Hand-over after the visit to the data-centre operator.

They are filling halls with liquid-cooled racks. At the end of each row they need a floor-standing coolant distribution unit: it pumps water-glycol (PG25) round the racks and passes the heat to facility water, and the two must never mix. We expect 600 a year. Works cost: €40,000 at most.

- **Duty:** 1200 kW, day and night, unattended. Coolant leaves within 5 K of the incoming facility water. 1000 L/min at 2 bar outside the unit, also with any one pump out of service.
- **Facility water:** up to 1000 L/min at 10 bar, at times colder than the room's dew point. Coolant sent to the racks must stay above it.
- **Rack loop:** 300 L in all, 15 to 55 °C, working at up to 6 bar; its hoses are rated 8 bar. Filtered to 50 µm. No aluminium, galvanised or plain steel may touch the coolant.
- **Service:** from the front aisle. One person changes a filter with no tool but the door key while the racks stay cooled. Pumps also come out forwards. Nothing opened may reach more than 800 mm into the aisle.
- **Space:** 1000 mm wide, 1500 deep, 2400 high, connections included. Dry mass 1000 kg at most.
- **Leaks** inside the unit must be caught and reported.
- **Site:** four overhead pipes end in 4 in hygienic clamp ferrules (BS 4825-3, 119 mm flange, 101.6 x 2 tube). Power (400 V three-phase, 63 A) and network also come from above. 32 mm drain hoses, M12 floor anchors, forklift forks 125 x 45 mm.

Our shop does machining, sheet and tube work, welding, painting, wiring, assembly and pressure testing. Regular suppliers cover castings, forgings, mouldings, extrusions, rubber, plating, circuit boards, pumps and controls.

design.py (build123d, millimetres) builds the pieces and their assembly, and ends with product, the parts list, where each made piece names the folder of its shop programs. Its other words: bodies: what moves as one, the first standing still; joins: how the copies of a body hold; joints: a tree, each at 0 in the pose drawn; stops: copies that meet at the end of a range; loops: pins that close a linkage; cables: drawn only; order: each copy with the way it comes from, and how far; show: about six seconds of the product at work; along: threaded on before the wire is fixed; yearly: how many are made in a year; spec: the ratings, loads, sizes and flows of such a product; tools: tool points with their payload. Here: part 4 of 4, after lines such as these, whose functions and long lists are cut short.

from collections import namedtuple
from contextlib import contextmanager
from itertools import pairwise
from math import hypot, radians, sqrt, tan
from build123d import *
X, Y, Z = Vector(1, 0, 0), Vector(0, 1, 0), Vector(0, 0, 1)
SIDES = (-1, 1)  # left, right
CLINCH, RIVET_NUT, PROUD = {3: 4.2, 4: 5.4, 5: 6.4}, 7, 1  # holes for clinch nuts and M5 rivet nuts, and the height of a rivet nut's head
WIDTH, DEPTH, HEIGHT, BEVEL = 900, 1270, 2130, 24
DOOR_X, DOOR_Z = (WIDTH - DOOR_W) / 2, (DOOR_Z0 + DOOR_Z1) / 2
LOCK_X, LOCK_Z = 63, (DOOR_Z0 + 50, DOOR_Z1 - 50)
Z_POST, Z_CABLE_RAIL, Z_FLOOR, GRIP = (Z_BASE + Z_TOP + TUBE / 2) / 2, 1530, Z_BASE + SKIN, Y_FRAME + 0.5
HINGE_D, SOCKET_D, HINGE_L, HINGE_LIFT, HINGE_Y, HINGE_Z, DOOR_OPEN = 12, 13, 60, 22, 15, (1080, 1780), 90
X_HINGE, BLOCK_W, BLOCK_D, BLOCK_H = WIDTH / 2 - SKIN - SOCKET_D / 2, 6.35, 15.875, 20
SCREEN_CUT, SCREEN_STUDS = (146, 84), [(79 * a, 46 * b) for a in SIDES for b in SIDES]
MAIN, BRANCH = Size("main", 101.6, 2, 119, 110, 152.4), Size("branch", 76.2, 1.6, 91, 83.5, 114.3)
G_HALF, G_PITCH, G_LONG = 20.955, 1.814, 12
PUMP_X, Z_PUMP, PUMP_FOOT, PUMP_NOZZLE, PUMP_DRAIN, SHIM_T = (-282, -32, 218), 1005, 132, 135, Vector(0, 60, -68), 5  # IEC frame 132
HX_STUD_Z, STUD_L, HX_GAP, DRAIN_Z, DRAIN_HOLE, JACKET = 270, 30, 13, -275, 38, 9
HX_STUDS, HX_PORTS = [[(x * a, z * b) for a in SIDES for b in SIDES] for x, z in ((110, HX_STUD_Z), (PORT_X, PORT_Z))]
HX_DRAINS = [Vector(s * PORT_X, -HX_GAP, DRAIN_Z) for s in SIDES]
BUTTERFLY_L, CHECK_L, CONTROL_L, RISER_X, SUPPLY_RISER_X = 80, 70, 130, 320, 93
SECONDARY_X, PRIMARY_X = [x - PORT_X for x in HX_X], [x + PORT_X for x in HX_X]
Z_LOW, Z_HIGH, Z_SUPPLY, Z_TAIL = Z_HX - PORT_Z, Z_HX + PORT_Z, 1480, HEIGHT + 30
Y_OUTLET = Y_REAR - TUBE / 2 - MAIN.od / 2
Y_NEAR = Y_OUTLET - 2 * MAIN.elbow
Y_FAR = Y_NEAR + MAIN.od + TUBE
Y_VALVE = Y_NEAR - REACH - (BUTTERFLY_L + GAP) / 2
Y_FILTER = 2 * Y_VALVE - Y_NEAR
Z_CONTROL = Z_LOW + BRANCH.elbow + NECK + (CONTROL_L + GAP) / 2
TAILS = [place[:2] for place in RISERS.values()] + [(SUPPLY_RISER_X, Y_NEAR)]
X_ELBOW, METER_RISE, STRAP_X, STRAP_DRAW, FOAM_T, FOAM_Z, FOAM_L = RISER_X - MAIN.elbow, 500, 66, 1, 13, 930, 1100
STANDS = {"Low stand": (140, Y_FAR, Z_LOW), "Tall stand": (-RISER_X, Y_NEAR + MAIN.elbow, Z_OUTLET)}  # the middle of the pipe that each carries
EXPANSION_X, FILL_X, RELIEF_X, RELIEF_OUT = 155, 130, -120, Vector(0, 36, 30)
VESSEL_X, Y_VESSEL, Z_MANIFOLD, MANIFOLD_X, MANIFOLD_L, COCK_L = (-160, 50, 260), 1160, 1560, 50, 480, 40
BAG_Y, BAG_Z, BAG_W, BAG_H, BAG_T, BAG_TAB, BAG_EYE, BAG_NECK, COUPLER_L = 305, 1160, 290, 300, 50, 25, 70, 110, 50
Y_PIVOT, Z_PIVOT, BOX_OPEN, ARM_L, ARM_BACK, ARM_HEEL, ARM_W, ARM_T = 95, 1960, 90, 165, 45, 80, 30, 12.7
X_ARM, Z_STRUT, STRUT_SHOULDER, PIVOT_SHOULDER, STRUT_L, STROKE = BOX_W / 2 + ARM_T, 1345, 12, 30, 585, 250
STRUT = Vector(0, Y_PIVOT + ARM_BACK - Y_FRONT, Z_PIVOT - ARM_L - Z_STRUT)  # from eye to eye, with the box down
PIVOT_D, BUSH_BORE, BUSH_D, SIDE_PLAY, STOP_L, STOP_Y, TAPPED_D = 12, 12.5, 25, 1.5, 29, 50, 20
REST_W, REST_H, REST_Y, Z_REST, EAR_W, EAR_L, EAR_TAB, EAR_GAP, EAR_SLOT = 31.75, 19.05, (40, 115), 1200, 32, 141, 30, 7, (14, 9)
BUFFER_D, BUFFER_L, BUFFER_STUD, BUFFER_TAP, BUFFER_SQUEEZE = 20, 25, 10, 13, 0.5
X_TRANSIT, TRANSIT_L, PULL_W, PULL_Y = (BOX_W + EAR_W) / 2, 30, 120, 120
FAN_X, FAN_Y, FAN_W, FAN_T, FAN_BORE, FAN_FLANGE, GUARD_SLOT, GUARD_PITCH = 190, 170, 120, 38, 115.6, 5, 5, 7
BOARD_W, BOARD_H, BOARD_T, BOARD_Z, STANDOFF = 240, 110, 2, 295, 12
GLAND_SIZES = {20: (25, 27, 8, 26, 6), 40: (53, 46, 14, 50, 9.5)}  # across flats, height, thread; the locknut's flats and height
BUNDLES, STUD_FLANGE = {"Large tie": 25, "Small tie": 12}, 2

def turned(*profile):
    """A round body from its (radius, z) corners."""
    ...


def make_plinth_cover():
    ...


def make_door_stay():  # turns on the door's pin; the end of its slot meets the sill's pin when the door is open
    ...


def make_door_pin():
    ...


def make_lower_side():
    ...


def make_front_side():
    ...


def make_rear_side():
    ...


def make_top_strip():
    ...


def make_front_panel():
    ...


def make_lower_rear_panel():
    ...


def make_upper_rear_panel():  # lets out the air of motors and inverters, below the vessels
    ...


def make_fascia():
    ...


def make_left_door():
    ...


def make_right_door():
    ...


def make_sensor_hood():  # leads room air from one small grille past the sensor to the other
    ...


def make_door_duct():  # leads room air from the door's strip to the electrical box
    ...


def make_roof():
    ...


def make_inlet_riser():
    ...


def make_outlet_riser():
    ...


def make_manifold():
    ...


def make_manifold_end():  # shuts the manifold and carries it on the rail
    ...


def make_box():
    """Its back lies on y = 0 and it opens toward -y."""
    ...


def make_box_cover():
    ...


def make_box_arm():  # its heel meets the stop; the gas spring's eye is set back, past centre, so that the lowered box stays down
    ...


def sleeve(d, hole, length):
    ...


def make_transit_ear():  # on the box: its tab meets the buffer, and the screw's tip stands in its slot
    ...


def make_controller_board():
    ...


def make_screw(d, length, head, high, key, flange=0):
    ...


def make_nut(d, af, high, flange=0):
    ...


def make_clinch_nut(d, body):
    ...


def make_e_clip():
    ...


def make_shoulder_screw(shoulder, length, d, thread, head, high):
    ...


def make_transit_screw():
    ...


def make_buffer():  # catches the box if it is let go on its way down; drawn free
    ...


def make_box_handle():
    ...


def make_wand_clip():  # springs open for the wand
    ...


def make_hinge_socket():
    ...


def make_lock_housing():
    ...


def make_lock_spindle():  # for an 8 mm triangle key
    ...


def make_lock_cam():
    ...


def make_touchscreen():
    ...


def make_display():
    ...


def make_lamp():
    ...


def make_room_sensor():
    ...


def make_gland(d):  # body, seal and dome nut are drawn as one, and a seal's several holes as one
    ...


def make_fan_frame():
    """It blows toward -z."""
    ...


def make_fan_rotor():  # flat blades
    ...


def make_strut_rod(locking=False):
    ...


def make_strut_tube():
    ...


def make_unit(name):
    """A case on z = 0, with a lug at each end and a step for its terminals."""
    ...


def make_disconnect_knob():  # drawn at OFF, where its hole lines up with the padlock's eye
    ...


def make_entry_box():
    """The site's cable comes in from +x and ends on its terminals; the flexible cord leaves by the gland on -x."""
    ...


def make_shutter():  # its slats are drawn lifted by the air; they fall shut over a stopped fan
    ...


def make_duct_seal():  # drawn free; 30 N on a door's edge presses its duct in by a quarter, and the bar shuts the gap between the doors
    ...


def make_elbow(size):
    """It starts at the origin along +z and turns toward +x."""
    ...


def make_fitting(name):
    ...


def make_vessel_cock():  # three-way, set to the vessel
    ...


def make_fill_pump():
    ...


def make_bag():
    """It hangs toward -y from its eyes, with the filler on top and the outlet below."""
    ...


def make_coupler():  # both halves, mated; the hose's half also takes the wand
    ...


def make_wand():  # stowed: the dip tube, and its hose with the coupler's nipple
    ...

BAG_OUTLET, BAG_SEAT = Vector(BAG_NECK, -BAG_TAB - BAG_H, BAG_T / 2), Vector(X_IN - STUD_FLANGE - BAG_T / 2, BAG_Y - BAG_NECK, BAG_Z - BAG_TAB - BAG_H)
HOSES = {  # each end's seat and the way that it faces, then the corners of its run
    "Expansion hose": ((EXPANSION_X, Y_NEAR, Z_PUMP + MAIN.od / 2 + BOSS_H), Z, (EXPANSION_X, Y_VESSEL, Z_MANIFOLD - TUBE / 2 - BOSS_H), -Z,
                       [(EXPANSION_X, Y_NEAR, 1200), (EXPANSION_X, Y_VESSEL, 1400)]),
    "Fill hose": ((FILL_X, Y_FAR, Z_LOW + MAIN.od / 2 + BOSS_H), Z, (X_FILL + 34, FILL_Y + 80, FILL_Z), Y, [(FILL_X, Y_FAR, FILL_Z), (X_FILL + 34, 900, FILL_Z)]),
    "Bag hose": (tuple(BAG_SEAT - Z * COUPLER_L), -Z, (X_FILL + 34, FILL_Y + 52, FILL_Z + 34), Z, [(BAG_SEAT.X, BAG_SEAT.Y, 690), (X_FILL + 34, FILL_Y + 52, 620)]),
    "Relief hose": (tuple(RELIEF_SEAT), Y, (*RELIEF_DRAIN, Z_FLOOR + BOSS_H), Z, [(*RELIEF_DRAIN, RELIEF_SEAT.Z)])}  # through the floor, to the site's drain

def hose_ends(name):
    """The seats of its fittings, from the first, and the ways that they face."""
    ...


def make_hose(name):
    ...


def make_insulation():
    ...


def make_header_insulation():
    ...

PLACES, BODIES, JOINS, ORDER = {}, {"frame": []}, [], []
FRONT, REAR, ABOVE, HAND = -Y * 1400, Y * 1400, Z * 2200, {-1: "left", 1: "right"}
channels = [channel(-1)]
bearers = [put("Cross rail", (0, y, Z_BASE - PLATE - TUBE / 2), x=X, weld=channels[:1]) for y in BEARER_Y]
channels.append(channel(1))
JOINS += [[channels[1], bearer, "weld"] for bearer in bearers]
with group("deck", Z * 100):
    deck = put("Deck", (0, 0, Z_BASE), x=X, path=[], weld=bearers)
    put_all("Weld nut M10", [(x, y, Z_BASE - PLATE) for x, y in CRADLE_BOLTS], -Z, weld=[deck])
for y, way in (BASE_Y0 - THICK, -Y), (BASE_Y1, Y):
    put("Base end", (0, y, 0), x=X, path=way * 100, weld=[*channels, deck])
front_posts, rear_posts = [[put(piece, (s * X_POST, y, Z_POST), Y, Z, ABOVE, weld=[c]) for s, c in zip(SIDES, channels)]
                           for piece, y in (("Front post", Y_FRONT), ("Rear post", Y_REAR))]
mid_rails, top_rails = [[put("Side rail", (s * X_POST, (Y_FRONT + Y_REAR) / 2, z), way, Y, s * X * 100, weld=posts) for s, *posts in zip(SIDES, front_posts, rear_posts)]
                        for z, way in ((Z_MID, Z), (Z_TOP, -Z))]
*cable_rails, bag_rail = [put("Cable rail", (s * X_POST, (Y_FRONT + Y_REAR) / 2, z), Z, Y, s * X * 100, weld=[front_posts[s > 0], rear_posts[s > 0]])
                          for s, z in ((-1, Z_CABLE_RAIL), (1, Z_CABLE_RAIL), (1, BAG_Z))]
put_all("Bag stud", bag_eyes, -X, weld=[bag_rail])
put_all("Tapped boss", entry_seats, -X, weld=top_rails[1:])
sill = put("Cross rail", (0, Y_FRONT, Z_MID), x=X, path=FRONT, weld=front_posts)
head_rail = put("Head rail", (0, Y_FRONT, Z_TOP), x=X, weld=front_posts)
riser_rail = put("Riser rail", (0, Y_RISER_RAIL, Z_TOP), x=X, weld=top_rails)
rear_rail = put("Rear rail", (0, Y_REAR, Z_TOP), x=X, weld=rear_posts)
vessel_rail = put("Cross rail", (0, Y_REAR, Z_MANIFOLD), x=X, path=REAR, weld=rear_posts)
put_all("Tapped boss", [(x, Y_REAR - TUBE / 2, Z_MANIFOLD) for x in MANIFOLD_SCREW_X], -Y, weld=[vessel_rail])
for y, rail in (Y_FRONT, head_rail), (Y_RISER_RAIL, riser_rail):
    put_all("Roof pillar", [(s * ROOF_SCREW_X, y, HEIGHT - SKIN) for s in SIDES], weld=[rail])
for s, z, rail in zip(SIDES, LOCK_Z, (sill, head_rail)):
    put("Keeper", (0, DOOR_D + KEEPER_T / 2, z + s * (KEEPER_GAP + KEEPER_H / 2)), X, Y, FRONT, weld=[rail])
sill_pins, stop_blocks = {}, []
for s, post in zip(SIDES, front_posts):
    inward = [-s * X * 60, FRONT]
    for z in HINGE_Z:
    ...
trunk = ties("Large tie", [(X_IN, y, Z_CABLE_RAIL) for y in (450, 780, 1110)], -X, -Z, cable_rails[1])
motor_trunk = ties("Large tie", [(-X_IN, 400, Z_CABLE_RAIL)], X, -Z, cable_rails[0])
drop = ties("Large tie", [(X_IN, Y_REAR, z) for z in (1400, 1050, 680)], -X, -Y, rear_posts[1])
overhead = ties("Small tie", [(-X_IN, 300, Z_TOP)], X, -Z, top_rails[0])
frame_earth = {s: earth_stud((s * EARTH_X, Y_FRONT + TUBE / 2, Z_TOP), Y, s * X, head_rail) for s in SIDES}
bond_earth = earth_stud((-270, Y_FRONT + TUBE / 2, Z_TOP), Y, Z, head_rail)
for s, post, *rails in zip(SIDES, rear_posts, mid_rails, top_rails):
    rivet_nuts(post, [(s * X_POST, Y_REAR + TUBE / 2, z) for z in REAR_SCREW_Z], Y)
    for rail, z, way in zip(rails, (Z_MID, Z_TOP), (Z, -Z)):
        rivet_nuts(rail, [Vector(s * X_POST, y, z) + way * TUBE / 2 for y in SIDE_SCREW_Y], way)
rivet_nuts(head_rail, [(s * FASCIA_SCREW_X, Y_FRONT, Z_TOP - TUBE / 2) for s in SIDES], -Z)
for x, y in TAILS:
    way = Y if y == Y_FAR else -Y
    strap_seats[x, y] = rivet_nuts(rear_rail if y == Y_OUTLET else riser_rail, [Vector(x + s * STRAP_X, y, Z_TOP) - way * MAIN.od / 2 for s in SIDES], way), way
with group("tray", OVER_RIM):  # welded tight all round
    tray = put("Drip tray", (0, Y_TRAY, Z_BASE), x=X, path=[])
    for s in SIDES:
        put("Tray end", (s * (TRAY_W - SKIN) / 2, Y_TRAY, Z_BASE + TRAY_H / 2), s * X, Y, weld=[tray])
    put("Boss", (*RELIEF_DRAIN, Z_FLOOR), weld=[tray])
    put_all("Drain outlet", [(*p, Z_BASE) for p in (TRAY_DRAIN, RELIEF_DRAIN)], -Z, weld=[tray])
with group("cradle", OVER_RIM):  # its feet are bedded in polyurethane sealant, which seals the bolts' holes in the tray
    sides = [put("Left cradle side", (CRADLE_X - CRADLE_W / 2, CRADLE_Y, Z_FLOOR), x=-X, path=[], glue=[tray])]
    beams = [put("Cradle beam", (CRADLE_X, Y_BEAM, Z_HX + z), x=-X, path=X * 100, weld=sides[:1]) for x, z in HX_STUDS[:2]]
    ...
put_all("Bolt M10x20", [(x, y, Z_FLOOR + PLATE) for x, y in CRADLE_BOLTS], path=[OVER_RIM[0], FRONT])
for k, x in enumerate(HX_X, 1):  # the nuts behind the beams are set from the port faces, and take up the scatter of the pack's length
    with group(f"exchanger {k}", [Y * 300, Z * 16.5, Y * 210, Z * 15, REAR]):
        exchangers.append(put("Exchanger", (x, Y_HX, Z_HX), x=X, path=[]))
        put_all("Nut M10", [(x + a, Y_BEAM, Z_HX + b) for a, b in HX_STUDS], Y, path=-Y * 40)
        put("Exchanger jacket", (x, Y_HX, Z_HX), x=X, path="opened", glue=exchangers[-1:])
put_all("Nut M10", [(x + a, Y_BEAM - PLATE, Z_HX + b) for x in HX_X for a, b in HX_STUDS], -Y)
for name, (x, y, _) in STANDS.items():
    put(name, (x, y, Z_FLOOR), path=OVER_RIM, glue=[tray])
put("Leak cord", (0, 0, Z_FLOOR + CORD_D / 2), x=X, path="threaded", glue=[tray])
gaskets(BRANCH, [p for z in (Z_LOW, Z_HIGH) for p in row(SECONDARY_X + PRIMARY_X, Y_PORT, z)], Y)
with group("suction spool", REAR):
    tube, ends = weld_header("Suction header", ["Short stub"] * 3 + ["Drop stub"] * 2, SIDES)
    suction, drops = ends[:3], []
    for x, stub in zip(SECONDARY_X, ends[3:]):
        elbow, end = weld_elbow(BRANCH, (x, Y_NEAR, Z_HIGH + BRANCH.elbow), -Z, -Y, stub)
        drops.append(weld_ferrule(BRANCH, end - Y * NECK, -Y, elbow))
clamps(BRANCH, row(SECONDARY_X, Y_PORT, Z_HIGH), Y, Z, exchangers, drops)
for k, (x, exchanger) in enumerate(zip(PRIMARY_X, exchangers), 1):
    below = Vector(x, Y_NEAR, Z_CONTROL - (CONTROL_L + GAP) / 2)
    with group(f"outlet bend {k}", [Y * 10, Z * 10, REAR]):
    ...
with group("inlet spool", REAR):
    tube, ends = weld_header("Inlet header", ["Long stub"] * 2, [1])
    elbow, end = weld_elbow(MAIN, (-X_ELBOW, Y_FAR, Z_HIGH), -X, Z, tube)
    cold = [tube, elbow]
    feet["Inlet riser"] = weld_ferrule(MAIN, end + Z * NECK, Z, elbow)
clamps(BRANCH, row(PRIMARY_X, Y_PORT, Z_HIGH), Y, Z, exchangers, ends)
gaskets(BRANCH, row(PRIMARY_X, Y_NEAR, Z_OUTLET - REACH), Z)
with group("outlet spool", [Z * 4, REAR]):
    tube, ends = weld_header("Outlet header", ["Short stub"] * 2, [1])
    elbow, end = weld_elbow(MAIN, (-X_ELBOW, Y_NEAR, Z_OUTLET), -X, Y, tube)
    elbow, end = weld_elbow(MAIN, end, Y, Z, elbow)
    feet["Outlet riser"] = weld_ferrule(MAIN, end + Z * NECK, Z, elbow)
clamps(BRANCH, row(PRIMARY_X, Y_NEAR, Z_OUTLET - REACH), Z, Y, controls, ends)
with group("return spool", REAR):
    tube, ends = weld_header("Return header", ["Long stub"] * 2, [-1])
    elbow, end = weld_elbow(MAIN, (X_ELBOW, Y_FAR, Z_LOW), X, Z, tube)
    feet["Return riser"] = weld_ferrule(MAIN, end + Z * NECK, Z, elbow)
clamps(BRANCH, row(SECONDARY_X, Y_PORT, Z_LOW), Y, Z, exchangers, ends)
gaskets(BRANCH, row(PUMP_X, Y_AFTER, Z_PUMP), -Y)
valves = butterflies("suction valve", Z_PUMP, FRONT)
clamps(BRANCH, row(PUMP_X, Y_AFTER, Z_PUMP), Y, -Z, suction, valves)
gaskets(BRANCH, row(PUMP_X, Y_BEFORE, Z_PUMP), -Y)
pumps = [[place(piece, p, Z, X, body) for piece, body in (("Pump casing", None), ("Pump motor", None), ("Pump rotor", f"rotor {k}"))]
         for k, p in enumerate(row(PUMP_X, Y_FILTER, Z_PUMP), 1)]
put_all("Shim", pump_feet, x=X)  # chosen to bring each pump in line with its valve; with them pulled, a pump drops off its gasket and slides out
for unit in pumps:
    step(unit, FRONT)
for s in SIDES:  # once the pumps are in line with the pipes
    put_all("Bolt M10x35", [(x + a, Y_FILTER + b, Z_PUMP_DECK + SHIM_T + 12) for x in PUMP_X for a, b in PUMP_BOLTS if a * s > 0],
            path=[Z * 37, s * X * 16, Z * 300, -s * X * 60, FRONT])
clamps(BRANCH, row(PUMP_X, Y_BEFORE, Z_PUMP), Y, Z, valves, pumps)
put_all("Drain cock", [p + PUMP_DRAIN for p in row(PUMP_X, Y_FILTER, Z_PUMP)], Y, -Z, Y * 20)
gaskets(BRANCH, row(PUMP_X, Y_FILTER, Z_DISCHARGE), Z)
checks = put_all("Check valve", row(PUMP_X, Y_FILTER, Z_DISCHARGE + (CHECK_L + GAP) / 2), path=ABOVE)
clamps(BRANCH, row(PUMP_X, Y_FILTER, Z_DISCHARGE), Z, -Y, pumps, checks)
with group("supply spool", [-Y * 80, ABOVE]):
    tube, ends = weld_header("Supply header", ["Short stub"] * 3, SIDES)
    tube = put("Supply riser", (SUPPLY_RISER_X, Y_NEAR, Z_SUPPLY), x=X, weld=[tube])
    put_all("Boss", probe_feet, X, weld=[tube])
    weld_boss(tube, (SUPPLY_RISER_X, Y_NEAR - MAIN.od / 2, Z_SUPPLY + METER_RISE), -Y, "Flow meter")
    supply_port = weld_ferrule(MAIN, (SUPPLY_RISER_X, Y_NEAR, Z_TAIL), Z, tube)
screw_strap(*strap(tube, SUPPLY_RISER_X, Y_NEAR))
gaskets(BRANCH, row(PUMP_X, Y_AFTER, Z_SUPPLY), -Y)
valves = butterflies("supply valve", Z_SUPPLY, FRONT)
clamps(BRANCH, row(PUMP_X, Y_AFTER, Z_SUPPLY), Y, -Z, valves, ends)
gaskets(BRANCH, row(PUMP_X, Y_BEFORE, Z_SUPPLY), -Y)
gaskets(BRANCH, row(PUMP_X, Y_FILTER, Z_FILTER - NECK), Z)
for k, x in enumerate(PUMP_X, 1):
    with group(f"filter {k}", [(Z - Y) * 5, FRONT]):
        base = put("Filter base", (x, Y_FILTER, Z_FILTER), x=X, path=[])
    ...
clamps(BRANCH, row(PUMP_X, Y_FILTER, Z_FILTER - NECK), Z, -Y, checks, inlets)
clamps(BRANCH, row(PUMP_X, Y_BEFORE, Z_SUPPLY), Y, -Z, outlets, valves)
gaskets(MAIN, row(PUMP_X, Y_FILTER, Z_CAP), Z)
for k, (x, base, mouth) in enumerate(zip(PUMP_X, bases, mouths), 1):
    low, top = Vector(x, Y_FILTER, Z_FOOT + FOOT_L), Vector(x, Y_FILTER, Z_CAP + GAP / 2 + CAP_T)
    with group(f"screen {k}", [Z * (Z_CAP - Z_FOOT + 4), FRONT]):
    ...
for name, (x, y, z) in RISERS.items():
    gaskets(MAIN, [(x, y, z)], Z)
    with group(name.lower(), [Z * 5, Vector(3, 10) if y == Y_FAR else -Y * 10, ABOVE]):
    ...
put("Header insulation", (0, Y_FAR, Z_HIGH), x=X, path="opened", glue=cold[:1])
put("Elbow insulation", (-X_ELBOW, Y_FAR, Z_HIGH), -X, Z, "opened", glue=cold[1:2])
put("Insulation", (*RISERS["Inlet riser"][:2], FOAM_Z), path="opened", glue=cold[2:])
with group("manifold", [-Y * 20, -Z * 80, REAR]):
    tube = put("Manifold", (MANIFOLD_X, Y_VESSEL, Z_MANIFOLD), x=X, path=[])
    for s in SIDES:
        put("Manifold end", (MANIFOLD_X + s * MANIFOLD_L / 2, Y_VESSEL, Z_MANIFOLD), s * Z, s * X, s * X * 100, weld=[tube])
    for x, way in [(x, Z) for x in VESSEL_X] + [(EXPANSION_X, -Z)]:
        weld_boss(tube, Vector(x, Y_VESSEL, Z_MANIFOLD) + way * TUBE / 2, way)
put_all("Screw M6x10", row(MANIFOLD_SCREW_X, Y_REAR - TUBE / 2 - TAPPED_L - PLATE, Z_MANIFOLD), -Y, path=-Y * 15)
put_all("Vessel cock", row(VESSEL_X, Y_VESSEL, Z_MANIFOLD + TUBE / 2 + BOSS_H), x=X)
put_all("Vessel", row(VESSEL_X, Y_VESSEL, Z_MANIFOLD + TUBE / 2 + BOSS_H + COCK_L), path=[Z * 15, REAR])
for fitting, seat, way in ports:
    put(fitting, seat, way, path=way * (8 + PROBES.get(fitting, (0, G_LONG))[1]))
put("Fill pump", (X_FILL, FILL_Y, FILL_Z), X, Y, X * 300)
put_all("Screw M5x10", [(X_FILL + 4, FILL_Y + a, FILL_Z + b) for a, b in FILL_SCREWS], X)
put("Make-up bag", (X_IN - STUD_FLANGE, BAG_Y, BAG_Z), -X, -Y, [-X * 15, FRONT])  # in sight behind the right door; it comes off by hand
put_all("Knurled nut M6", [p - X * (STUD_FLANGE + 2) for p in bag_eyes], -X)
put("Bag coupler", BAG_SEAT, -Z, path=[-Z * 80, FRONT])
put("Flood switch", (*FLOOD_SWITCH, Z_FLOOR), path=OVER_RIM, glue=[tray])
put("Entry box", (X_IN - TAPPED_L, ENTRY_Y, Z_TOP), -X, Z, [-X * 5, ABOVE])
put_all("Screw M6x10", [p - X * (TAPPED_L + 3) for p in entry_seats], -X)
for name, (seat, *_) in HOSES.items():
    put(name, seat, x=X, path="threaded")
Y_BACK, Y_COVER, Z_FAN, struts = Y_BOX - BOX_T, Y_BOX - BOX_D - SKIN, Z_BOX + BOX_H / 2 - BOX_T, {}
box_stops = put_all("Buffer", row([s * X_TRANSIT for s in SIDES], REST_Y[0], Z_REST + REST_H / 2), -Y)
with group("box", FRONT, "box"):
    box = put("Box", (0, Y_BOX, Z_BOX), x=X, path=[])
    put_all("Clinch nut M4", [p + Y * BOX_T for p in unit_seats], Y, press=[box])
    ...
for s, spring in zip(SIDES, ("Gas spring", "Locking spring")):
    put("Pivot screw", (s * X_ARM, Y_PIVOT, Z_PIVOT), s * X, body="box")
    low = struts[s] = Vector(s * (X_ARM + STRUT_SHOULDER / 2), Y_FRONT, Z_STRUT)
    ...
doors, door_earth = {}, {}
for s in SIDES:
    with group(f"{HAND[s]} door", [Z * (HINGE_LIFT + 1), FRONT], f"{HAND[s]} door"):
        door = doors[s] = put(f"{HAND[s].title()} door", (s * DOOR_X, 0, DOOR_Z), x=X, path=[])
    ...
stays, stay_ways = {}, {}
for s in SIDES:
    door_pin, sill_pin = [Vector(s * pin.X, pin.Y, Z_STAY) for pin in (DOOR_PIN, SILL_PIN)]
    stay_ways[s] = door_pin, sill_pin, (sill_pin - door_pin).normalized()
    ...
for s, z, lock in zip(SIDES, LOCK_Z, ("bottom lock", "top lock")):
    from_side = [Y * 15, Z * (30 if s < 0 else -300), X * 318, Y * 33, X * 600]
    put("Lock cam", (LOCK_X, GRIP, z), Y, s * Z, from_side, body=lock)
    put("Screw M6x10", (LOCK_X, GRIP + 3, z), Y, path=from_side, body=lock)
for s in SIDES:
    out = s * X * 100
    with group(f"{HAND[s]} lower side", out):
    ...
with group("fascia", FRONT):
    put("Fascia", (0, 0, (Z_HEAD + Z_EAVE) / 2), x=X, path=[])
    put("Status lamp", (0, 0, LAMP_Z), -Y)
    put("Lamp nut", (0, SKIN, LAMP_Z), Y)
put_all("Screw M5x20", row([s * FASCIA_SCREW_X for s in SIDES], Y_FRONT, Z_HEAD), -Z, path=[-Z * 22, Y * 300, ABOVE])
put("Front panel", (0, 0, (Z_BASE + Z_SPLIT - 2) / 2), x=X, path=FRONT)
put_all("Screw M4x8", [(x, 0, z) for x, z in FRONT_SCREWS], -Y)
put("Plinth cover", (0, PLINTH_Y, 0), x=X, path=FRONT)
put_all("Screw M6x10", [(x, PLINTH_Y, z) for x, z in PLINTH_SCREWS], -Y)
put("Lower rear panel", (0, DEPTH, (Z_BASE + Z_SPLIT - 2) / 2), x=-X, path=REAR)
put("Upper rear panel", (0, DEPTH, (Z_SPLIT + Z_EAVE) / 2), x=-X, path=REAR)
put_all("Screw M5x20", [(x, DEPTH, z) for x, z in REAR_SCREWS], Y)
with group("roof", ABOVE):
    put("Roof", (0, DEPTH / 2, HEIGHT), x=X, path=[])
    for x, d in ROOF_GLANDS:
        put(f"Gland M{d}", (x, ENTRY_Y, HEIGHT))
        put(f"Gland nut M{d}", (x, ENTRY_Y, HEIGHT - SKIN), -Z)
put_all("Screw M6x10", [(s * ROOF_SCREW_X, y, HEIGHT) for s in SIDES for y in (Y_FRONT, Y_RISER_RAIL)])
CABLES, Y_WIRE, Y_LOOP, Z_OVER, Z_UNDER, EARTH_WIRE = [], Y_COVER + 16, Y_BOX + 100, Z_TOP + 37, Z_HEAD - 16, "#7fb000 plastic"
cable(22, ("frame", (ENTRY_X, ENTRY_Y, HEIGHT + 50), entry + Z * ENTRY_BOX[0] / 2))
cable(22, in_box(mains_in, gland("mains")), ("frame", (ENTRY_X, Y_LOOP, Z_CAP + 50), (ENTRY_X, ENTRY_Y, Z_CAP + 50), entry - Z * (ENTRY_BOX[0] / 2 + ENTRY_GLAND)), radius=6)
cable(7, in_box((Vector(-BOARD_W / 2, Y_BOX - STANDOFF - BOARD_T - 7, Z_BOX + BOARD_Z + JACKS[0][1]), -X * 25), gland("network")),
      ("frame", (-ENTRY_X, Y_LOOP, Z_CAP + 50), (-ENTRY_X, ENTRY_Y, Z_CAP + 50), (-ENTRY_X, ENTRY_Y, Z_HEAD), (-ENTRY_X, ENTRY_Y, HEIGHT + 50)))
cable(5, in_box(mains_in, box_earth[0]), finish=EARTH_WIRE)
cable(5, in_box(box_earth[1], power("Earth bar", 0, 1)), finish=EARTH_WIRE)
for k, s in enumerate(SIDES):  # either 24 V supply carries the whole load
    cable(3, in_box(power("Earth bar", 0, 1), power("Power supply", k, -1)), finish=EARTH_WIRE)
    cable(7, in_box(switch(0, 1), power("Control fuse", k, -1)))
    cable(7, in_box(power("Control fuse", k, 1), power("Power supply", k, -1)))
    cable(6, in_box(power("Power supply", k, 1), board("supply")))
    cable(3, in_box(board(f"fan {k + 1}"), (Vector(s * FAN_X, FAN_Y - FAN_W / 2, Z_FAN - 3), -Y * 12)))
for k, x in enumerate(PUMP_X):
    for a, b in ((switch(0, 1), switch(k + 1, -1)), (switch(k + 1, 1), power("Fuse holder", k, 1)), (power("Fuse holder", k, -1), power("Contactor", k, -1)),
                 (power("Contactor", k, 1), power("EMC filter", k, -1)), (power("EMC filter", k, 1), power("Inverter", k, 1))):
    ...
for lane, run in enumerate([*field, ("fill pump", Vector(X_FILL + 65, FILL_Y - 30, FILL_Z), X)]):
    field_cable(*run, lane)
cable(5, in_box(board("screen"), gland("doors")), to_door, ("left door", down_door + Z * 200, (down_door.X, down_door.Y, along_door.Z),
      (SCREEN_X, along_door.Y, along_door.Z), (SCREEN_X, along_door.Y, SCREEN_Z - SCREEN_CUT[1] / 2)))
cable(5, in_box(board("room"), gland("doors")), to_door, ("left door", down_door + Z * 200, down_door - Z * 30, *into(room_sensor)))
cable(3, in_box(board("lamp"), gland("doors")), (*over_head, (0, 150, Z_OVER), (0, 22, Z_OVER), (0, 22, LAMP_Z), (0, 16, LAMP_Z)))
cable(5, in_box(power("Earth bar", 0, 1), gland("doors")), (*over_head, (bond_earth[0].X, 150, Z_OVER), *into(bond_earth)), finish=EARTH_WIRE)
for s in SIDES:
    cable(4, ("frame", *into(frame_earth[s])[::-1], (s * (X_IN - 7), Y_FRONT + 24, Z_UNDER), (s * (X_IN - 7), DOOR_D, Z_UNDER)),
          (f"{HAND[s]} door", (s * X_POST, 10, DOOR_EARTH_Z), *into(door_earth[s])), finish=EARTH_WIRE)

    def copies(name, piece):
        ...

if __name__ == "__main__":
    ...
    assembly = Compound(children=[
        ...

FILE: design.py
        *copies("Inlet riser", make_inlet_riser()),  # Inlet riser
        *copies("Outlet riser", make_outlet_riser()),  # Outlet riser
        *copies("Insulation", make_insulation()),  # Insulation
        *copies("Header insulation", make_header_insulation()),  # Header insulation
        *copies("Elbow insulation", make_elbow(MAIN._replace(od=MAIN.od + 2 * FOAM_T, wall=FOAM_T))),  # Elbow insulation
        *copies("Manifold", make_manifold()),  # Manifold
        *copies("Manifold end", make_manifold_end()),  # Manifold end
        *copies("Screw M6x10", make_screw(6, 10, 10.5, 3.3, 4, 13.6)),  # Screw M6x10

        *copies("Vessel cock", make_vessel_cock()),  # Vessel cock
        *copies("Vessel", make_fitting("Vessel")),  # Vessel

        *copies("Drain cock", make_fitting("Drain cock")),  # Drain cock
        *copies("Air vent", make_fitting("Air vent")),  # Air vent
        *copies("Level sensor", make_fitting("Level sensor")),  # Level sensor
        *copies("Pressure sensor", make_fitting("Pressure sensor")),  # Pressure sensor
        *copies("Temperature sensor", make_fitting("Temperature sensor")),  # Temperature sensor
        *copies("Relief valve", make_fitting("Relief valve")),  # Relief valve
        *copies("Flow meter", make_fitting("Flow meter")),  # Flow meter
        *copies("Fill pump", make_fill_pump()),  # Fill pump
        *copies("Make-up bag", make_bag()),  # Make-up bag
        *copies("Knurled nut M6", turned((3, 0), (6, 0), (6, 7.8), (12, 7.8), (12, 13.8), (3, 13.8))),  # Knurled nut M6
        *copies("Bag coupler", make_coupler()),  # Bag coupler
        *copies("Wand clip", make_wand_clip()),  # Wand clip
        *copies("Fill wand", make_wand()),  # Fill wand
        *copies("Entry box", make_entry_box()),  # Entry box
        *copies("Screw M5x10", make_screw(5, 10, 9.5, 2.75, 3, 11.8)),  # Screw M5x10
        *copies("Expansion hose", make_hose("Expansion hose")),  # Expansion hose
        *copies("Fill hose", make_hose("Fill hose")),  # Fill hose
        *copies("Bag hose", make_hose("Bag hose")),  # Bag hose
        *copies("Relief hose", make_hose("Relief hose")),  # Relief hose
        *copies("Buffer", make_buffer()),  # Buffer
        *copies("Box", make_box()),  # Box
        *copies("Clinch nut M4", make_clinch_nut(4, 7.9)),  # Clinch nut M4
        *copies("Board standoff", sleeve(CLINCH[3], 3, STANDOFF)),  # Board standoff
        *copies("Box arm", make_box_arm()),  # Box arm
        *copies("Transit ear", make_transit_ear()),  # Transit ear
        *copies("Box handle", make_box_handle()),  # Box handle
        *copies("Fan frame", make_fan_frame()),  # Fan frame
        *copies("Fan rotor", make_fan_rotor()),  # Fan rotor
        *copies("Shutter", make_shutter()),  # Shutter
        *copies("Screw M4x16", make_screw(4, 16, 7.6, 2.2, 2.5, 9.4)),  # Screw M4x16
        *copies("Nut M4", make_nut(4, 7, 4.6, 10)),  # Nut M4
        *copies("Gland M20", make_gland(20)),  # Gland M20
        *copies("Gland nut M20", make_nut(20, *GLAND_SIZES[20][3:])),  # Gland nut M20
        *copies("Screened gland M20", make_gland(20)),  # Screened gland M20
        *copies("Earthing nut M20", make_nut(20, *GLAND_SIZES[20][3:])),  # Earthing nut M20
        *copies("Gland M40", make_gland(40)),  # Gland M40
        *copies("Gland nut M40", make_nut(40, *GLAND_SIZES[40][3:])),  # Gland nut M40
        *copies("Multiple gland M40", make_gland(40)),  # Multiple gland M40
        *copies("Inverter", make_unit("Inverter")),  # Inverter
        *copies("EMC filter", make_unit("EMC filter")),  # EMC filter
        *copies("Fuse holder", make_unit("Fuse holder")),  # Fuse holder
        *copies("Contactor", make_unit("Contactor")),  # Contactor
        *copies("Control fuse", make_unit("Control fuse")),  # Control fuse
        *copies("Power supply", make_unit("Power supply")),  # Power supply
        *copies("Earth bar", make_unit("Earth bar")),  # Earth bar
        *copies("Disconnect", make_unit("Disconnect")),  # Disconnect
        *copies("Disconnect knob", make_disconnect_knob()),  # Disconnect knob
        *copies("Screw M4x8", make_screw(4, 8, 7.6, 2.2, 2.5, 9.4)),  # Screw M4x8
        *copies("Controller board", make_controller_board()),  # Controller board
        *copies("Screw M3x6", make_screw(3, 6, 5.7, 1.65, 2)),  # Screw M3x6
        *copies("Box cover", make_box_cover()),  # Box cover
        *copies("Duct seal", make_duct_seal()),  # Duct seal
        *copies("Pivot screw", make_shoulder_screw(PIVOT_D, PIVOT_SHOULDER, 10, 16, 18, 8)),  # Pivot screw
        *copies("Transit screw", make_transit_screw()),  # Transit screw
        *copies("Gas spring rod", make_strut_rod()),  # Gas spring rod
        *copies("Gas spring tube", make_strut_tube()),  # Gas spring tube
        *copies("Strut screw", make_shoulder_screw(8, STRUT_SHOULDER, 6, 11, 13, 5.5)),  # Strut screw
        *copies("Locking spring rod", make_strut_rod(locking=True)),  # Locking spring rod
        *copies("Locking spring tube", make_strut_tube()),  # Locking spring tube
        *copies("Left door", make_left_door()),  # Left door
        *copies("Hinge socket", make_hinge_socket()),  # Hinge socket
        *copies("Door pin", make_door_pin()),  # Door pin
        *copies("Sensor hood", make_sensor_hood()),  # Sensor hood
        *copies("Door duct", make_door_duct()),  # Door duct
        *copies("Room sensor", make_room_sensor()),  # Room sensor
        *copies("Touchscreen", make_touchscreen()),  # Touchscreen
        *copies("Display", make_display()),  # Display
        *copies("Right door", make_right_door()),  # Right door
        *copies("Lock housing", make_lock_housing()),  # Lock housing
        *copies("Lock spindle", make_lock_spindle()),  # Lock spindle
        *copies("Lock nut", make_nut(22, 27, 4)),  # Lock nut
        *copies("Door stay", make_door_stay()),  # Door stay
        *copies("Washer M6", sleeve(12, 6.4, 1.6)),  # Washer M6
        *copies("E-clip", make_e_clip()),  # E-clip
        *copies("Lock cam", make_lock_cam()),  # Lock cam
        *copies("Lower side", make_lower_side()),  # Lower side
        *copies("Front side", make_front_side()),  # Front side
        *copies("Rear side", make_rear_side()),  # Rear side
        *copies("Top strip", make_top_strip()),  # Top strip
        *copies("Fascia", make_fascia()),  # Fascia
        *copies("Status lamp", make_lamp()),  # Status lamp
        *copies("Lamp nut", make_nut(16, 19, 3)),  # Lamp nut
        *copies("Front panel", make_front_panel()),  # Front panel
        *copies("Plinth cover", make_plinth_cover()),  # Plinth cover
        *copies("Lower rear panel", make_lower_rear_panel()),  # Lower rear panel
        *copies("Upper rear panel", make_upper_rear_panel()),  # Upper rear panel
        *copies("Roof", make_roof()),  # Roof
    ])

BLACK, STEEL, DC01, SS304, SS316 = "#30353b paint", "mild steel S235", "steel DC01", "stainless steel 304", "stainless steel 316"
MADE = [  # material, finish, pieces
    (STEEL, BLACK, "Left channel, Right channel, Rib, Deck, Base end, Front post, Rear post, Side rail, Cross rail, Head rail, Riser rail, Rear rail, "
                   "Cable rail, Roof pillar, Keeper, Hinge block, Sill pin, Door pin, Pivot bracket, Pivot bush, Stop block, Tapped boss, Transit rest"),
    (STEEL, "grey paint", "Left cradle side, Right cradle side, Cradle beam, Pump deck, Deck rail, Box arm, Transit ear"),
    (DC01, BLACK, "Left door, Right door, Sensor hood, Door duct, Lower side, Front side, Rear side, Top strip, Fascia, Front panel, Plinth cover, "
                  "Lower rear panel, Upper rear panel, Roof"),
    (DC01, "grey paint", "Box, Box cover"),
    (SS316, SS316, "Return header, Suction header, Supply header, Inlet header, Outlet header, Return riser, Supply riser, Inlet riser, Outlet riser, "
                   "Short stub, Long stub, Drop stub, Header end, Boss, Filter base, Filter housing, Filter cap, "
                   "Filter screen, Screen foot, Screen lid, Screen bail, Filter handle, Manifold, Manifold end"),
    (STEEL, "zinc steel", "Door stay"),
    (SS304, SS304, "Drip tray, Tray end, Drain outlet"),
    ("FR4", "green", "Controller board")]
STANDARD = {"Screw M3x6": "ISO7380 M3x6", "Nut M6": "ISO4032 M6", "Washer M6": "ISO7089 M6", "Clinch nut M4": "CLINCH M4", "Clinch nut M5": "CLINCH M5",
            "Board standoff": "STANDOFF M3x12", "Knurled nut M6": "DIN466 M6"}
PITCH = {4: 0.7, 5: 0.8, 6: 1, 10: 1.5}


def thread(male, d, pitch, start, end):
    return {"male": male, "d": d, "pitch": pitch, "from": list(start), "to": list(end)}


def half_inch(male, seat=Vector(), way=Z):
    return thread(male, G_HALF, G_PITCH, seat, seat - way * G_LONG)


def metric(male, d, start, end):
    return thread(male, d, PITCH[d], (0, 0, start), (0, 0, end))


def bought(name, material, finish, grams, *threads):
    return {"bought": name, "material": material, "finish": finish, "grams": grams, **({"threads": list(threads)} if threads else {})}


PUMP = "end-suction centrifugal pump 600 l/min 4 bar, motor 400 V 7.5 kW with cooling fan 150 CFM and lifting eye"
BUTTERFLY = "hygienic butterfly valve 3 in, EPDM seat, notched lever, Cv 350"
CONTROL = "two-way ball control valve 3 in, Cv 170, with geared actuator 24 V 5 W"
LOCK, HINGE = "quarter-turn lock, 8 mm triangle, with stops and friction ring", "weld-on lift-off pin hinge, socket 13, 60 long, 30 kg a pair"
GAS_SPRING, SCREEN = "gas spring with eyes 8/18, stroke 250, length 585, 600 N", "7 in colour touchscreen 24 V 6 W"
FAN = "axial fan 120 x 120 x 38, 24 V 36 W, 380 m3/h, 360 Pa, thermistor-controlled, with tacho"
LOCKING_SPRING = "locking gas spring 8/18 with eyes, stroke 250, 600 N, its safety sleeve holds 3 kN"
DISCONNECT = "load-break disconnect switch 3-pole 400 V 63 A, padlockable at OFF, with detent and finger-safe terminals"
BOUGHT = {
    "Exchanger": bought("brazed plate heat exchanger 700 kW, 3 in clamp ports, 30 bar", SS316, SS316, 120000,
                        *[thread(True, 10, 1.5, (x, 0, z), (x, -STUD_L, z)) for x, z in HX_STUDS], *[half_inch(False, p, -Y) for p in HX_DRAINS]),
    "Pump casing": bought(PUMP, SS304, SS304, 6000, half_inch(False, PUMP_DRAIN, Y)),
    "Pump motor": bought(PUMP, "aluminium", "#3a3d40 paint", 37000),
    "Pump rotor": bought(PUMP, SS304, SS304, 3400),
    "Butterfly valve": bought(BUTTERFLY, SS316, SS316, 1700),
    "Butterfly disc": bought(BUTTERFLY, SS316, "blue plastic", 500),
    "Control valve": bought(CONTROL, "dezincification-resistant brass", "nickel", 4000),
    "Control ball": bought(CONTROL, SS316, SS316, 1200),
    "Actuator": bought(CONTROL, "PC", "orange plastic", 1000),
    "Check valve": bought("spring check valve 3 in, EPDM seal, Cv 160", SS316, SS316, 900),
    **{f"{size.name.title()} {part}": bought(f"{name}, {inches} in, BS 4825", material, finish, grams * inches)
       for size, inches in ((MAIN, 4), (BRANCH, 3))
       for part, name, material, finish, grams in (("gasket", "hygienic clamp gasket, EPDM", "rubber EPDM", "black rubber", 4),
                                                   ("clamp", "half of a bolted hygienic V-clamp, with its bolt and nut", SS304, SS304, 70),
                                                   ("ferrule", "hygienic clamp weld ferrule, 21.5 long", SS316, SS316, 45),
                                                   ("elbow", "hygienic weld elbow 90 deg", SS316, SS316, 250))},
    "Cap clamp": bought("half of a hinged hygienic V-clamp, with its swing bolt and captive wing nut, 4 in, BS 4825", SS304, SS304, 320),
    "Cap clamp jaw": bought("half of a hinged hygienic V-clamp, with its slotted lug, 4 in, BS 4825", SS304, SS304, 240),
    "Filter mesh": bought("pleated wire mesh cylinder with end rings, 50 micron, 0.16 m2", SS316, SS316, 150),
    "Shim": bought("pack of slotted machinery shims for M10, 3 to 7 thick in steps of 0.1", SS304, SS304, 28),
    **{name: bought(f"screw-adjusted pipe stand, {z - MAIN.od / 2 - Z_FLOOR:.0f} high, 2 kN", SS304, SS304, grams) for (name, (_, _, z)), grams in zip(STANDS.items(), (200, 550))},
    "Pipe strap": bought("pipe saddle clip 101.6, band 25 x 3", "zinc steel", "zinc steel", 180),
    **{piece: bought(name, "foam", "black rubber", grams) for piece, name, grams in (
        ("Insulation", "slit foam pipe insulation 102 x 13 x 1100", 310),
        ("Header insulation", "slit foam pipe insulation 102 x 13 and 76 x 13, mitred to the header", 210),
        ("Elbow insulation", "slit foam elbow insulation 102 x 13", 70),
        ("Exchanger jacket", "the exchanger's closed-cell foam jacket, 9 thick", 600),
        ("Duct seal", "self-adhesive soft foam strips 32 thick, joined to a frame with a middle bar", 35))},
    **{piece: bought(name + ", R1/2 with liquid sealant", material, finish, grams, half_inch(True)) for piece, name, material, finish, grams in (
        ("Pressure sensor", "pressure sensor 0-16 bar, two-wire 4-20 mA", SS316, SS316, 90),
        ("Temperature sensor", "thermistor probe 10 k", SS316, SS316, 70),
        ("Level sensor", "optical level sensor 24 V, two-wire 4-20 mA", "PPSU", "black plastic", 30),
        ("Flow meter", "calorimetric flow sensor 24 V, 4-20 mA", SS316, SS316, 250),
        ("Air vent", "automatic float air vent 10 bar", "brass", "nickel", 160),
        ("Drain cock", "drain cock with hose barb, shut", "brass", "nickel", 110),
        ("Vessel", "expansion vessel 8 L, EPDM membrane, 10 bar", SS304, "white paint", 2200))},
    "Relief valve": bought("spring relief valve 7 bar, R1/2 with liquid sealant", "brass", "brass", 250, half_inch(True), half_inch(False, RELIEF_OUT, Y)),
    "O-ring": {"bought": "ORING 76x3", "material": "rubber EPDM", "finish": "black rubber"},
    "Vessel cock": bought("three-way cock with vent, R1/2", "brass", "nickel", 140, half_inch(True), half_inch(False, Z * COCK_L)),
    "Fill pump": bought("diaphragm fill pump 24 V 40 W with check valve", "PA6", "black plastic", 1300,
                        half_inch(False, Vector(80, 0, 34), X), half_inch(False, Vector(52, 34, 34), Y)),
    "Make-up bag": bought("translucent make-up bag 4 L", "PVC", "white plastic", 300, half_inch(False, BAG_OUTLET, -Y)),
    "Bag coupler": bought("self-sealing quick coupling with thumb latch, R1/2", "acetal (POM)", "white plastic", 40, half_inch(True), half_inch(False, Z * COUPLER_L)),
    "Fill wand": bought("filling wand with its hose and self-sealing nipple, for a drum", "PVC", "white plastic", 120),
    "Flood switch": bought("float switch 24 V on a self-adhesive foot, trips at 10 mm", "PA6", "white plastic", 25),
    "Leak cord": bought("conductive leak sensing cord 4.3 m with end resistor and self-adhesive clips", "PVC", "orange plastic", 130),
    "Entry box": bought("mains terminal box 400 V 63 A with earth terminal, entry grommet and M40 cord gland, IP54", "PC V0", "light grey plastic", 650),
    "Shutter": bought("gravity back-draught shutter for a 120 fan", "ABS V0", "black plastic", 60),
    **{name: bought("braided EPDM hose, bore 12, swivel fittings R1/2, 40 bar", "rubber EPDM", "black rubber", 250, *[half_inch(True, *end) for end in hose_ends(name)])
       for name in HOSES},
    "Inverter": bought("variable-speed drive 400 V 7.5 kW, IP20, with its own fan", "PC-ABS V0", "black plastic", 3600),
    "EMC filter": bought("three-phase EMC filter 400 V 20 A, finger-safe", "aluminium", "aluminium", 900),
    "Fuse holder": bought("fuse holder 3-pole with 20 A fuses, finger-safe", "PA6 V0", "light grey plastic", 220),
    "Control fuse": bought("fuse holder 2-pole with 2 A fuses, finger-safe", "PA6 V0", "light grey plastic", 150),
    "Earth bar": bought("earth terminal bar, 8 ways", "brass", "brass", 140),
    "Fan frame": bought(FAN, "PBT-GF30 V0", "black plastic", 180),
    "Fan rotor": bought(FAN, "PBT-GF30 V0", "dark grey plastic", 124),
    "Contactor": bought("contactor 3-pole 18 A, coil 24 V, finger-safe", "PA6 V0", "light grey plastic", 350),
    "Power supply": bought("power supply 400 V to 24 V 240 W with input fuse and redundancy diode, finger-safe", "aluminium", "aluminium", 850),
    "Disconnect": bought(DISCONNECT, "PA6 V0", "light grey plastic", 500),
    "Disconnect knob": bought(DISCONNECT, "PA6 V0", "dark grey plastic", 30),
    "Touchscreen": bought(SCREEN, "PC-ABS V0", "#3c434c plastic", 500, *[thread(True, 4, 0.7, (x, y, 0), (x, y, -9)) for x, y in SCREEN_STUDS]),
    "Display": bought(SCREEN, "glass", "#0d1a26 plastic", 40),
    "Room sensor": bought("duct temperature and humidity sensor 24 V", "ABS", "light grey plastic", 60),
    "Status lamp": bought("LED indicator lamp 16 mm, 24 V 0.4 W", "PC", "#101c3c plastic", 10, thread(True, 16, 1, (0, 0, 0), (0, 0, -16))),
    "Lamp nut": bought("panel nut M16x1", "brass", "nickel", 3, thread(False, 16, 1, (0, 0, 0), (0, 0, 3))),
    **{f"Gland M{d}": bought(f"cable gland M{d} x 1.5, nylon, with strain relief", "PA6", "black plastic", grams, thread(True, d, 1.5, (0, 0, 0), (0, 0, -GLAND_SIZES[d][2])))
       for d, grams in ((20, 13), (40, 80))},
    "Screened gland M20": bought("EMC cable gland M20 x 1.5, with screen contact and strain relief", "brass", "nickel", 40, thread(True, 20, 1.5, (0, 0, 0), (0, 0, -GLAND_SIZES[20][2]))),
    "Earthing nut M20": bought("gland locknut M20 x 1.5 with teeth that cut through paint", "brass", "nickel", 10, thread(False, 20, 1.5, (0, 0, 0), (0, 0, GLAND_SIZES[20][-1]))),
    "Multiple gland M40": bought("cable gland M40 x 1.5, nylon, with a 13-hole seal and plugs", "PA6", "black plastic", 85, thread(True, 40, 1.5, (0, 0, 0), (0, 0, -GLAND_SIZES[40][2]))),
    **{f"Gland nut M{d}": bought(f"gland locknut M{d} x 1.5", "PA6", "black plastic", d / 4, thread(False, d, 1.5, (0, 0, 0), (0, 0, size[-1]))) for d, size in GLAND_SIZES.items()},
    **{name: bought(f"push-on stud mount M6 with its strap, bundle {d}", "PA6", "black plastic", 3) for name, d in BUNDLES.items()},
    "Wand clip": {**bought("self-adhesive spring clip for tube 12", "PA6", "black plastic", 1.5), "flexible": True},
    "Tie stud": bought("weld-on stud M6 x 16, flange 14", STEEL, BLACK, 5),
    "Bag stud": bought("weld-on stud M6 x 16, flange 14, thread masked", STEEL, BLACK, 5, metric(True, 6, 2, 16)),
    **{f"Screw M{d}x{length}": bought(f"serrated flange button head screw M{d} x {length}, ISO 7380-2, 10.9", "steel, class 10.9", "blackened steel", d * length / 25,
                                      metric(True, d, 0, -length)) for d, length in ((4, 8), (4, 16), (5, 10), (5, 20), (6, 10))},
    **{f"Bolt M10x{length}": bought(f"serrated hex flange bolt M10 x {length}, class 8.8, zinc plated, DIN 6921", "steel, class 8.8", "zinc steel", grams,
                                    metric(True, 10, -3, -length)) for length, grams in ((20, 28), (35, 35))},
    **{f"Nut M{d}": bought(f"serrated flange nut M{d}, class 8, zinc plated", "steel, class 8", "zinc steel", grams, metric(False, d, 0, high)) for d, high, grams in ((4, 4.6, 1.5), (10, 10, 13))},
    "Weld nut M10": bought("square weld nut M10, DIN 928", STEEL, "grey paint", 13, metric(False, 10, 0, 8)),
    "Rivet nut M5": bought("blind rivet nut M5, flat head, sheet 3-5.5, steel", "zinc steel", "zinc steel", 2.2, metric(False, 5, -9, -14.5)),
    "E-clip": {"bought": "DIN6799 5", "finish": "blackened steel", "flexible": True},
    "Box handle": bought("bow handle 120 x 40, bar 10, tapped M5", SS304, SS304, 110, *[thread(False, 5, 0.8, (s * PULL_W / 2, 0, 0), (s * PULL_W / 2, 0, 12)) for s in SIDES]),
    "Ring terminal": bought("crimped cable lug for M6", "copper", "zinc steel", 3),
    "Toothed washer": bought("toothed lock washer M6, DIN 6798", "spring steel", "zinc steel", 0.4),
    "Earth stud": bought("weld-on earthing stud M6 x 16, flange 14", STEEL, "copper", 5, thread(True, 6, 1, (0, 0, 2), (0, 0, 16))),
    "Hinge pin": bought(HINGE, STEEL, BLACK, 32),
    "Hinge socket": bought(HINGE, STEEL, BLACK, 19),
    "Lock housing": bought(LOCK, "zinc", BLACK, 35, thread(True, 22, 1.5, (0, 0, 0), (0, 0, -20))),
    "Lock spindle": bought(LOCK, "zinc", "zinc steel", 22, thread(False, 6, 1, (0, 0, -GRIP - 2.8), (0, 0, 10 - GRIP))),
    "Lock nut": bought("panel nut M22x1.5", "zinc steel", "zinc steel", 8, thread(False, 22, 1.5, (0, 0, 0), (0, 0, 4))),
    "Lock cam": bought("flat cam 45 for a quarter-turn lock", "zinc steel", "zinc steel", 20),
    "Gas spring rod": bought(GAS_SPRING, "steel C45", "chrome", 134),
    "Gas spring tube": bought(GAS_SPRING, STEEL, "black paint", 182),
    "Locking spring rod": bought(LOCKING_SPRING, "steel C45", "red paint", 330),
    "Locking spring tube": bought(LOCKING_SPRING, STEEL, "black paint", 182),
    "Strut screw": bought("shoulder screw 8 x 12, M6, ISO 7379, 12.9, with locking patch", "alloy steel 42CrMo4", "blackened steel", 12, metric(True, 6, 0, -11)),
    "Pivot screw": bought("shoulder screw 12 x 30, M10, ISO 7379, 12.9, with locking patch", "alloy steel 42CrMo4", "blackened steel", 49, metric(True, 10, 0, -16)),
    "Buffer": bought("rubber buffer 20 x 25, 70 Shore A, 8 J, stud M6 x 10 with locking patch", "rubber NR", "black rubber", 16, metric(True, 6, 0, -BUFFER_STUD)),
    "Transit screw": bought("knurled locking screw M6 x 30, head 24, class 8.8, with locking patch", "steel, class 8.8", "zinc steel", 32, metric(True, 6, 0, -TRANSIT_L))}


def hinge(name, on, point, axis, limits=None, **more):
    return {"name": name, "type": "hinge", "on": on, "moves": name, "at": list(point), "axis": list(axis), **({"range": limits} if limits else {}), **more}


UNLOCKED, UNDONE = {"bottom lock": 90, "top lock": 90}, {f"{HAND[s]} transit screw": 9 * 360 for s in SIDES}
OPENED = {**UNLOCKED, "right door": DOOR_OPEN, "left door": DOOR_OPEN}

JOINTS = [
    hinge("right door", "frame", (X_HINGE, HINGE_Y, DOOR_Z), Z, [0, DOOR_OPEN], after=UNLOCKED, holds_by="hand"),
    hinge("left door", "frame", (-X_HINGE, HINGE_Y, DOOR_Z), -Z, [0, DOOR_OPEN], after={**UNLOCKED, "right door": DOOR_OPEN}, holds_by="hand"),
    *[hinge(f"{HAND[s]} stay", f"{HAND[s]} door", door_pin, Z) for s, (door_pin, *_) in stay_ways.items()],
    *[hinge(lock, "right door", (LOCK_X, 0, z), s * Y, [0, 90], holds_by=[f"Lock housing-{k}", f"Lock spindle-{k}"]) for k, s, z, lock in zip((1, 2), SIDES, LOCK_Z, UNLOCKED)],
    # The springs alone hold the box down or up; their sleeve backs them up when it is raised, and the transit screws when it is down
    hinge("box", "frame", (0, Y_PIVOT, Z_PIVOT), -X, [0, BOX_OPEN], after={**OPENED, **UNDONE}, holds_by=["Locking spring tube-1", "Locking spring rod-1"]),
    *[{**hinge(name, "frame", (s * X_TRANSIT, Y_PIVOT, Z_REST), -Z, [0, (TRANSIT_L + 1) * 360]), "type": "screw", "pitch": 1, "comes_out": True} for s, name in zip(SIDES, UNDONE)],
    *[hinge(f"{HAND[s]} rod", "frame", low, X) for s, low in struts.items()],
    *[{**hinge(f"{HAND[s]} tube", f"{HAND[s]} rod", low, STRUT.normalized(), [STRUT_L - STROKE - STRUT.length, STRUT_L - STRUT.length]), "type": "slide"} for s, low in struts.items()],
    *[hinge(f"{HAND[s]} fan", "box", (s * FAN_X, FAN_Y, Z_FAN), Z) for s in SIDES],
    *[hinge(knob, "box", point, -Y, [0, 90], holds_by=[f"Disconnect-{k}", f"Disconnect knob-{k}"]) for k, (knob, point) in enumerate(knobs.items(), 1)],
    *[hinge(f"rotor {k}", "frame", (x, Y_FILTER, Z_PUMP), Y) for k, x in enumerate(PUMP_X, 1)],
    *[hinge(f"{name} {k}", "frame", (x, Y_VALVE, z), -Z, [0, 90], holds_by=[f"Butterfly valve-{k + n}", f"Butterfly disc-{k + n}"])
      for name, z, n in (("suction valve", Z_PUMP, 0), ("supply valve", Z_SUPPLY, 3)) for k, x in enumerate(PUMP_X, 1)],
    *[hinge(f"ball {k}", "frame", (x, Y_NEAR, Z_CONTROL), X, [0, 90], holds_by=[f"Actuator-{k}", f"Control ball-{k}"]) for k, x in enumerate(PRIMARY_X, 1)]]

product = {
    "name": "Floor-standing coolant distribution unit",
    "yearly": 600,
    "pieces": {**{name: {"folder": name.lower().replace(" ", "_"), "material": material, "finish": finish} for material, finish, names in MADE for name in names.split(", ")},
               **{name: {"bought": size, "finish": "blackened steel" if "Screw" in name else "zinc steel"} for name, size in STANDARD.items()}, **BOUGHT},
    "bodies": BODIES,
    "joins": JOINS,
    "joints": JOINTS,
    "stops": [*[{"joint": f"{HAND[s]} door", "at": DOOR_OPEN, "between": [stays[s], sill_pins[s]]} for s in SIDES],
              *[{"joint": f"{HAND[s]} door", "at": 0, "between": [doors[s], "Keeper-1"]} for s in SIDES],
              {"joint": "box", "at": 0, "between": [ears[0], box_stops[0]]}, {"joint": "box", "at": BOX_OPEN, "between": [arms[0], stop_blocks[0]]}],
    "loops": [*[{"between": [f"{HAND[s]} tube", "box"], "at": list(low + STRUT), "axis": list(X)} for s, low in struts.items()],
              *[{"between": [f"{HAND[s]} stay", "frame"], "type": "slot", "at": list(pin), "axis": list(Z), "along": list(way)} for s, (_, pin, way) in stay_ways.items()]],
    "cables": CABLES,
    "order": ORDER,

    "spec": {
        "size": [WIDTH, DEPTH, None], "grams": 872000, "volts": 400, "watts": 20500,
        "mates": [[supply_port, "hygienic clamp ferrule 4 in, BS 4825-3"]],
        # What is swapped is a filter screen: with the box raised, the cap and then the screen are lifted, brought forward and lowered out of the front
        "swap": {"pull": list(Z), "grip": "Filter handle-2", "tools": False, "undo": ["Cap clamp-2", "Cap clamp jaw-2"]},
        "air": {"in": list(-Y), "watts": 2500, "rise": 20},
        "loop": {"of": "PG25", "lpm": 1200, "bar": 6, "outside_bar": 2.44},
        "flows": [{"of": "PG25", "bar": 6, "lpm": 1200, "bore": 45, "in": [RISER_X, Y_FAR, Z_TAIL - 10], "out": [SUPPLY_RISER_X, Y_NEAR, Z_TAIL - 10],
                   "open": {f"suction valve {k}": 0 for k in (1, 2, 3)}, "shut": {f"suction valve {k}": 90 for k in (1, 2, 3)}},
                  {"of": "water", "bar": 10, "lpm": 1200, "bore": 45, "in": [-RISER_X, Y_FAR, Z_TAIL - 10], "out": [-RISER_X, Y_OUTLET, Z_TAIL - 10],
                   "open": {f"ball {k}": 0 for k in (1, 2)}, "shut": {f"ball {k}": 90 for k in (1, 2)}}],
        "loads": [{"in": "Inlet header-1", "bar": 10}, {"in": "Supply header-1", "bar": 6}, {"in": "Filter housing-1", "bar": 6}]},
    "show": [{"move": {knob: 90 for knob in knobs}, "seconds": 0.2},
             {"light": True, "move": {name: 720 for name in ("rotor 1", "rotor 2", "rotor 3", "left fan", "right fan")}, "seconds": 1, "steady": True},
             {"move": UNLOCKED, "seconds": 0.5}, {"move": {"right door": DOOR_OPEN}, "seconds": 1}, {"move": {"left door": DOOR_OPEN}, "seconds": 1},
             {"move": UNDONE, "seconds": 0.5}, {"move": {"box": BOX_OPEN}, "seconds": 1.5},
             {"move": {"knob 2": 0, "suction valve 2": 90, "supply valve 2": 90, "ball 1": 45, "ball 2": 45, "rotor 1": 1440, "rotor 3": 1440}, "seconds": 1}],
}
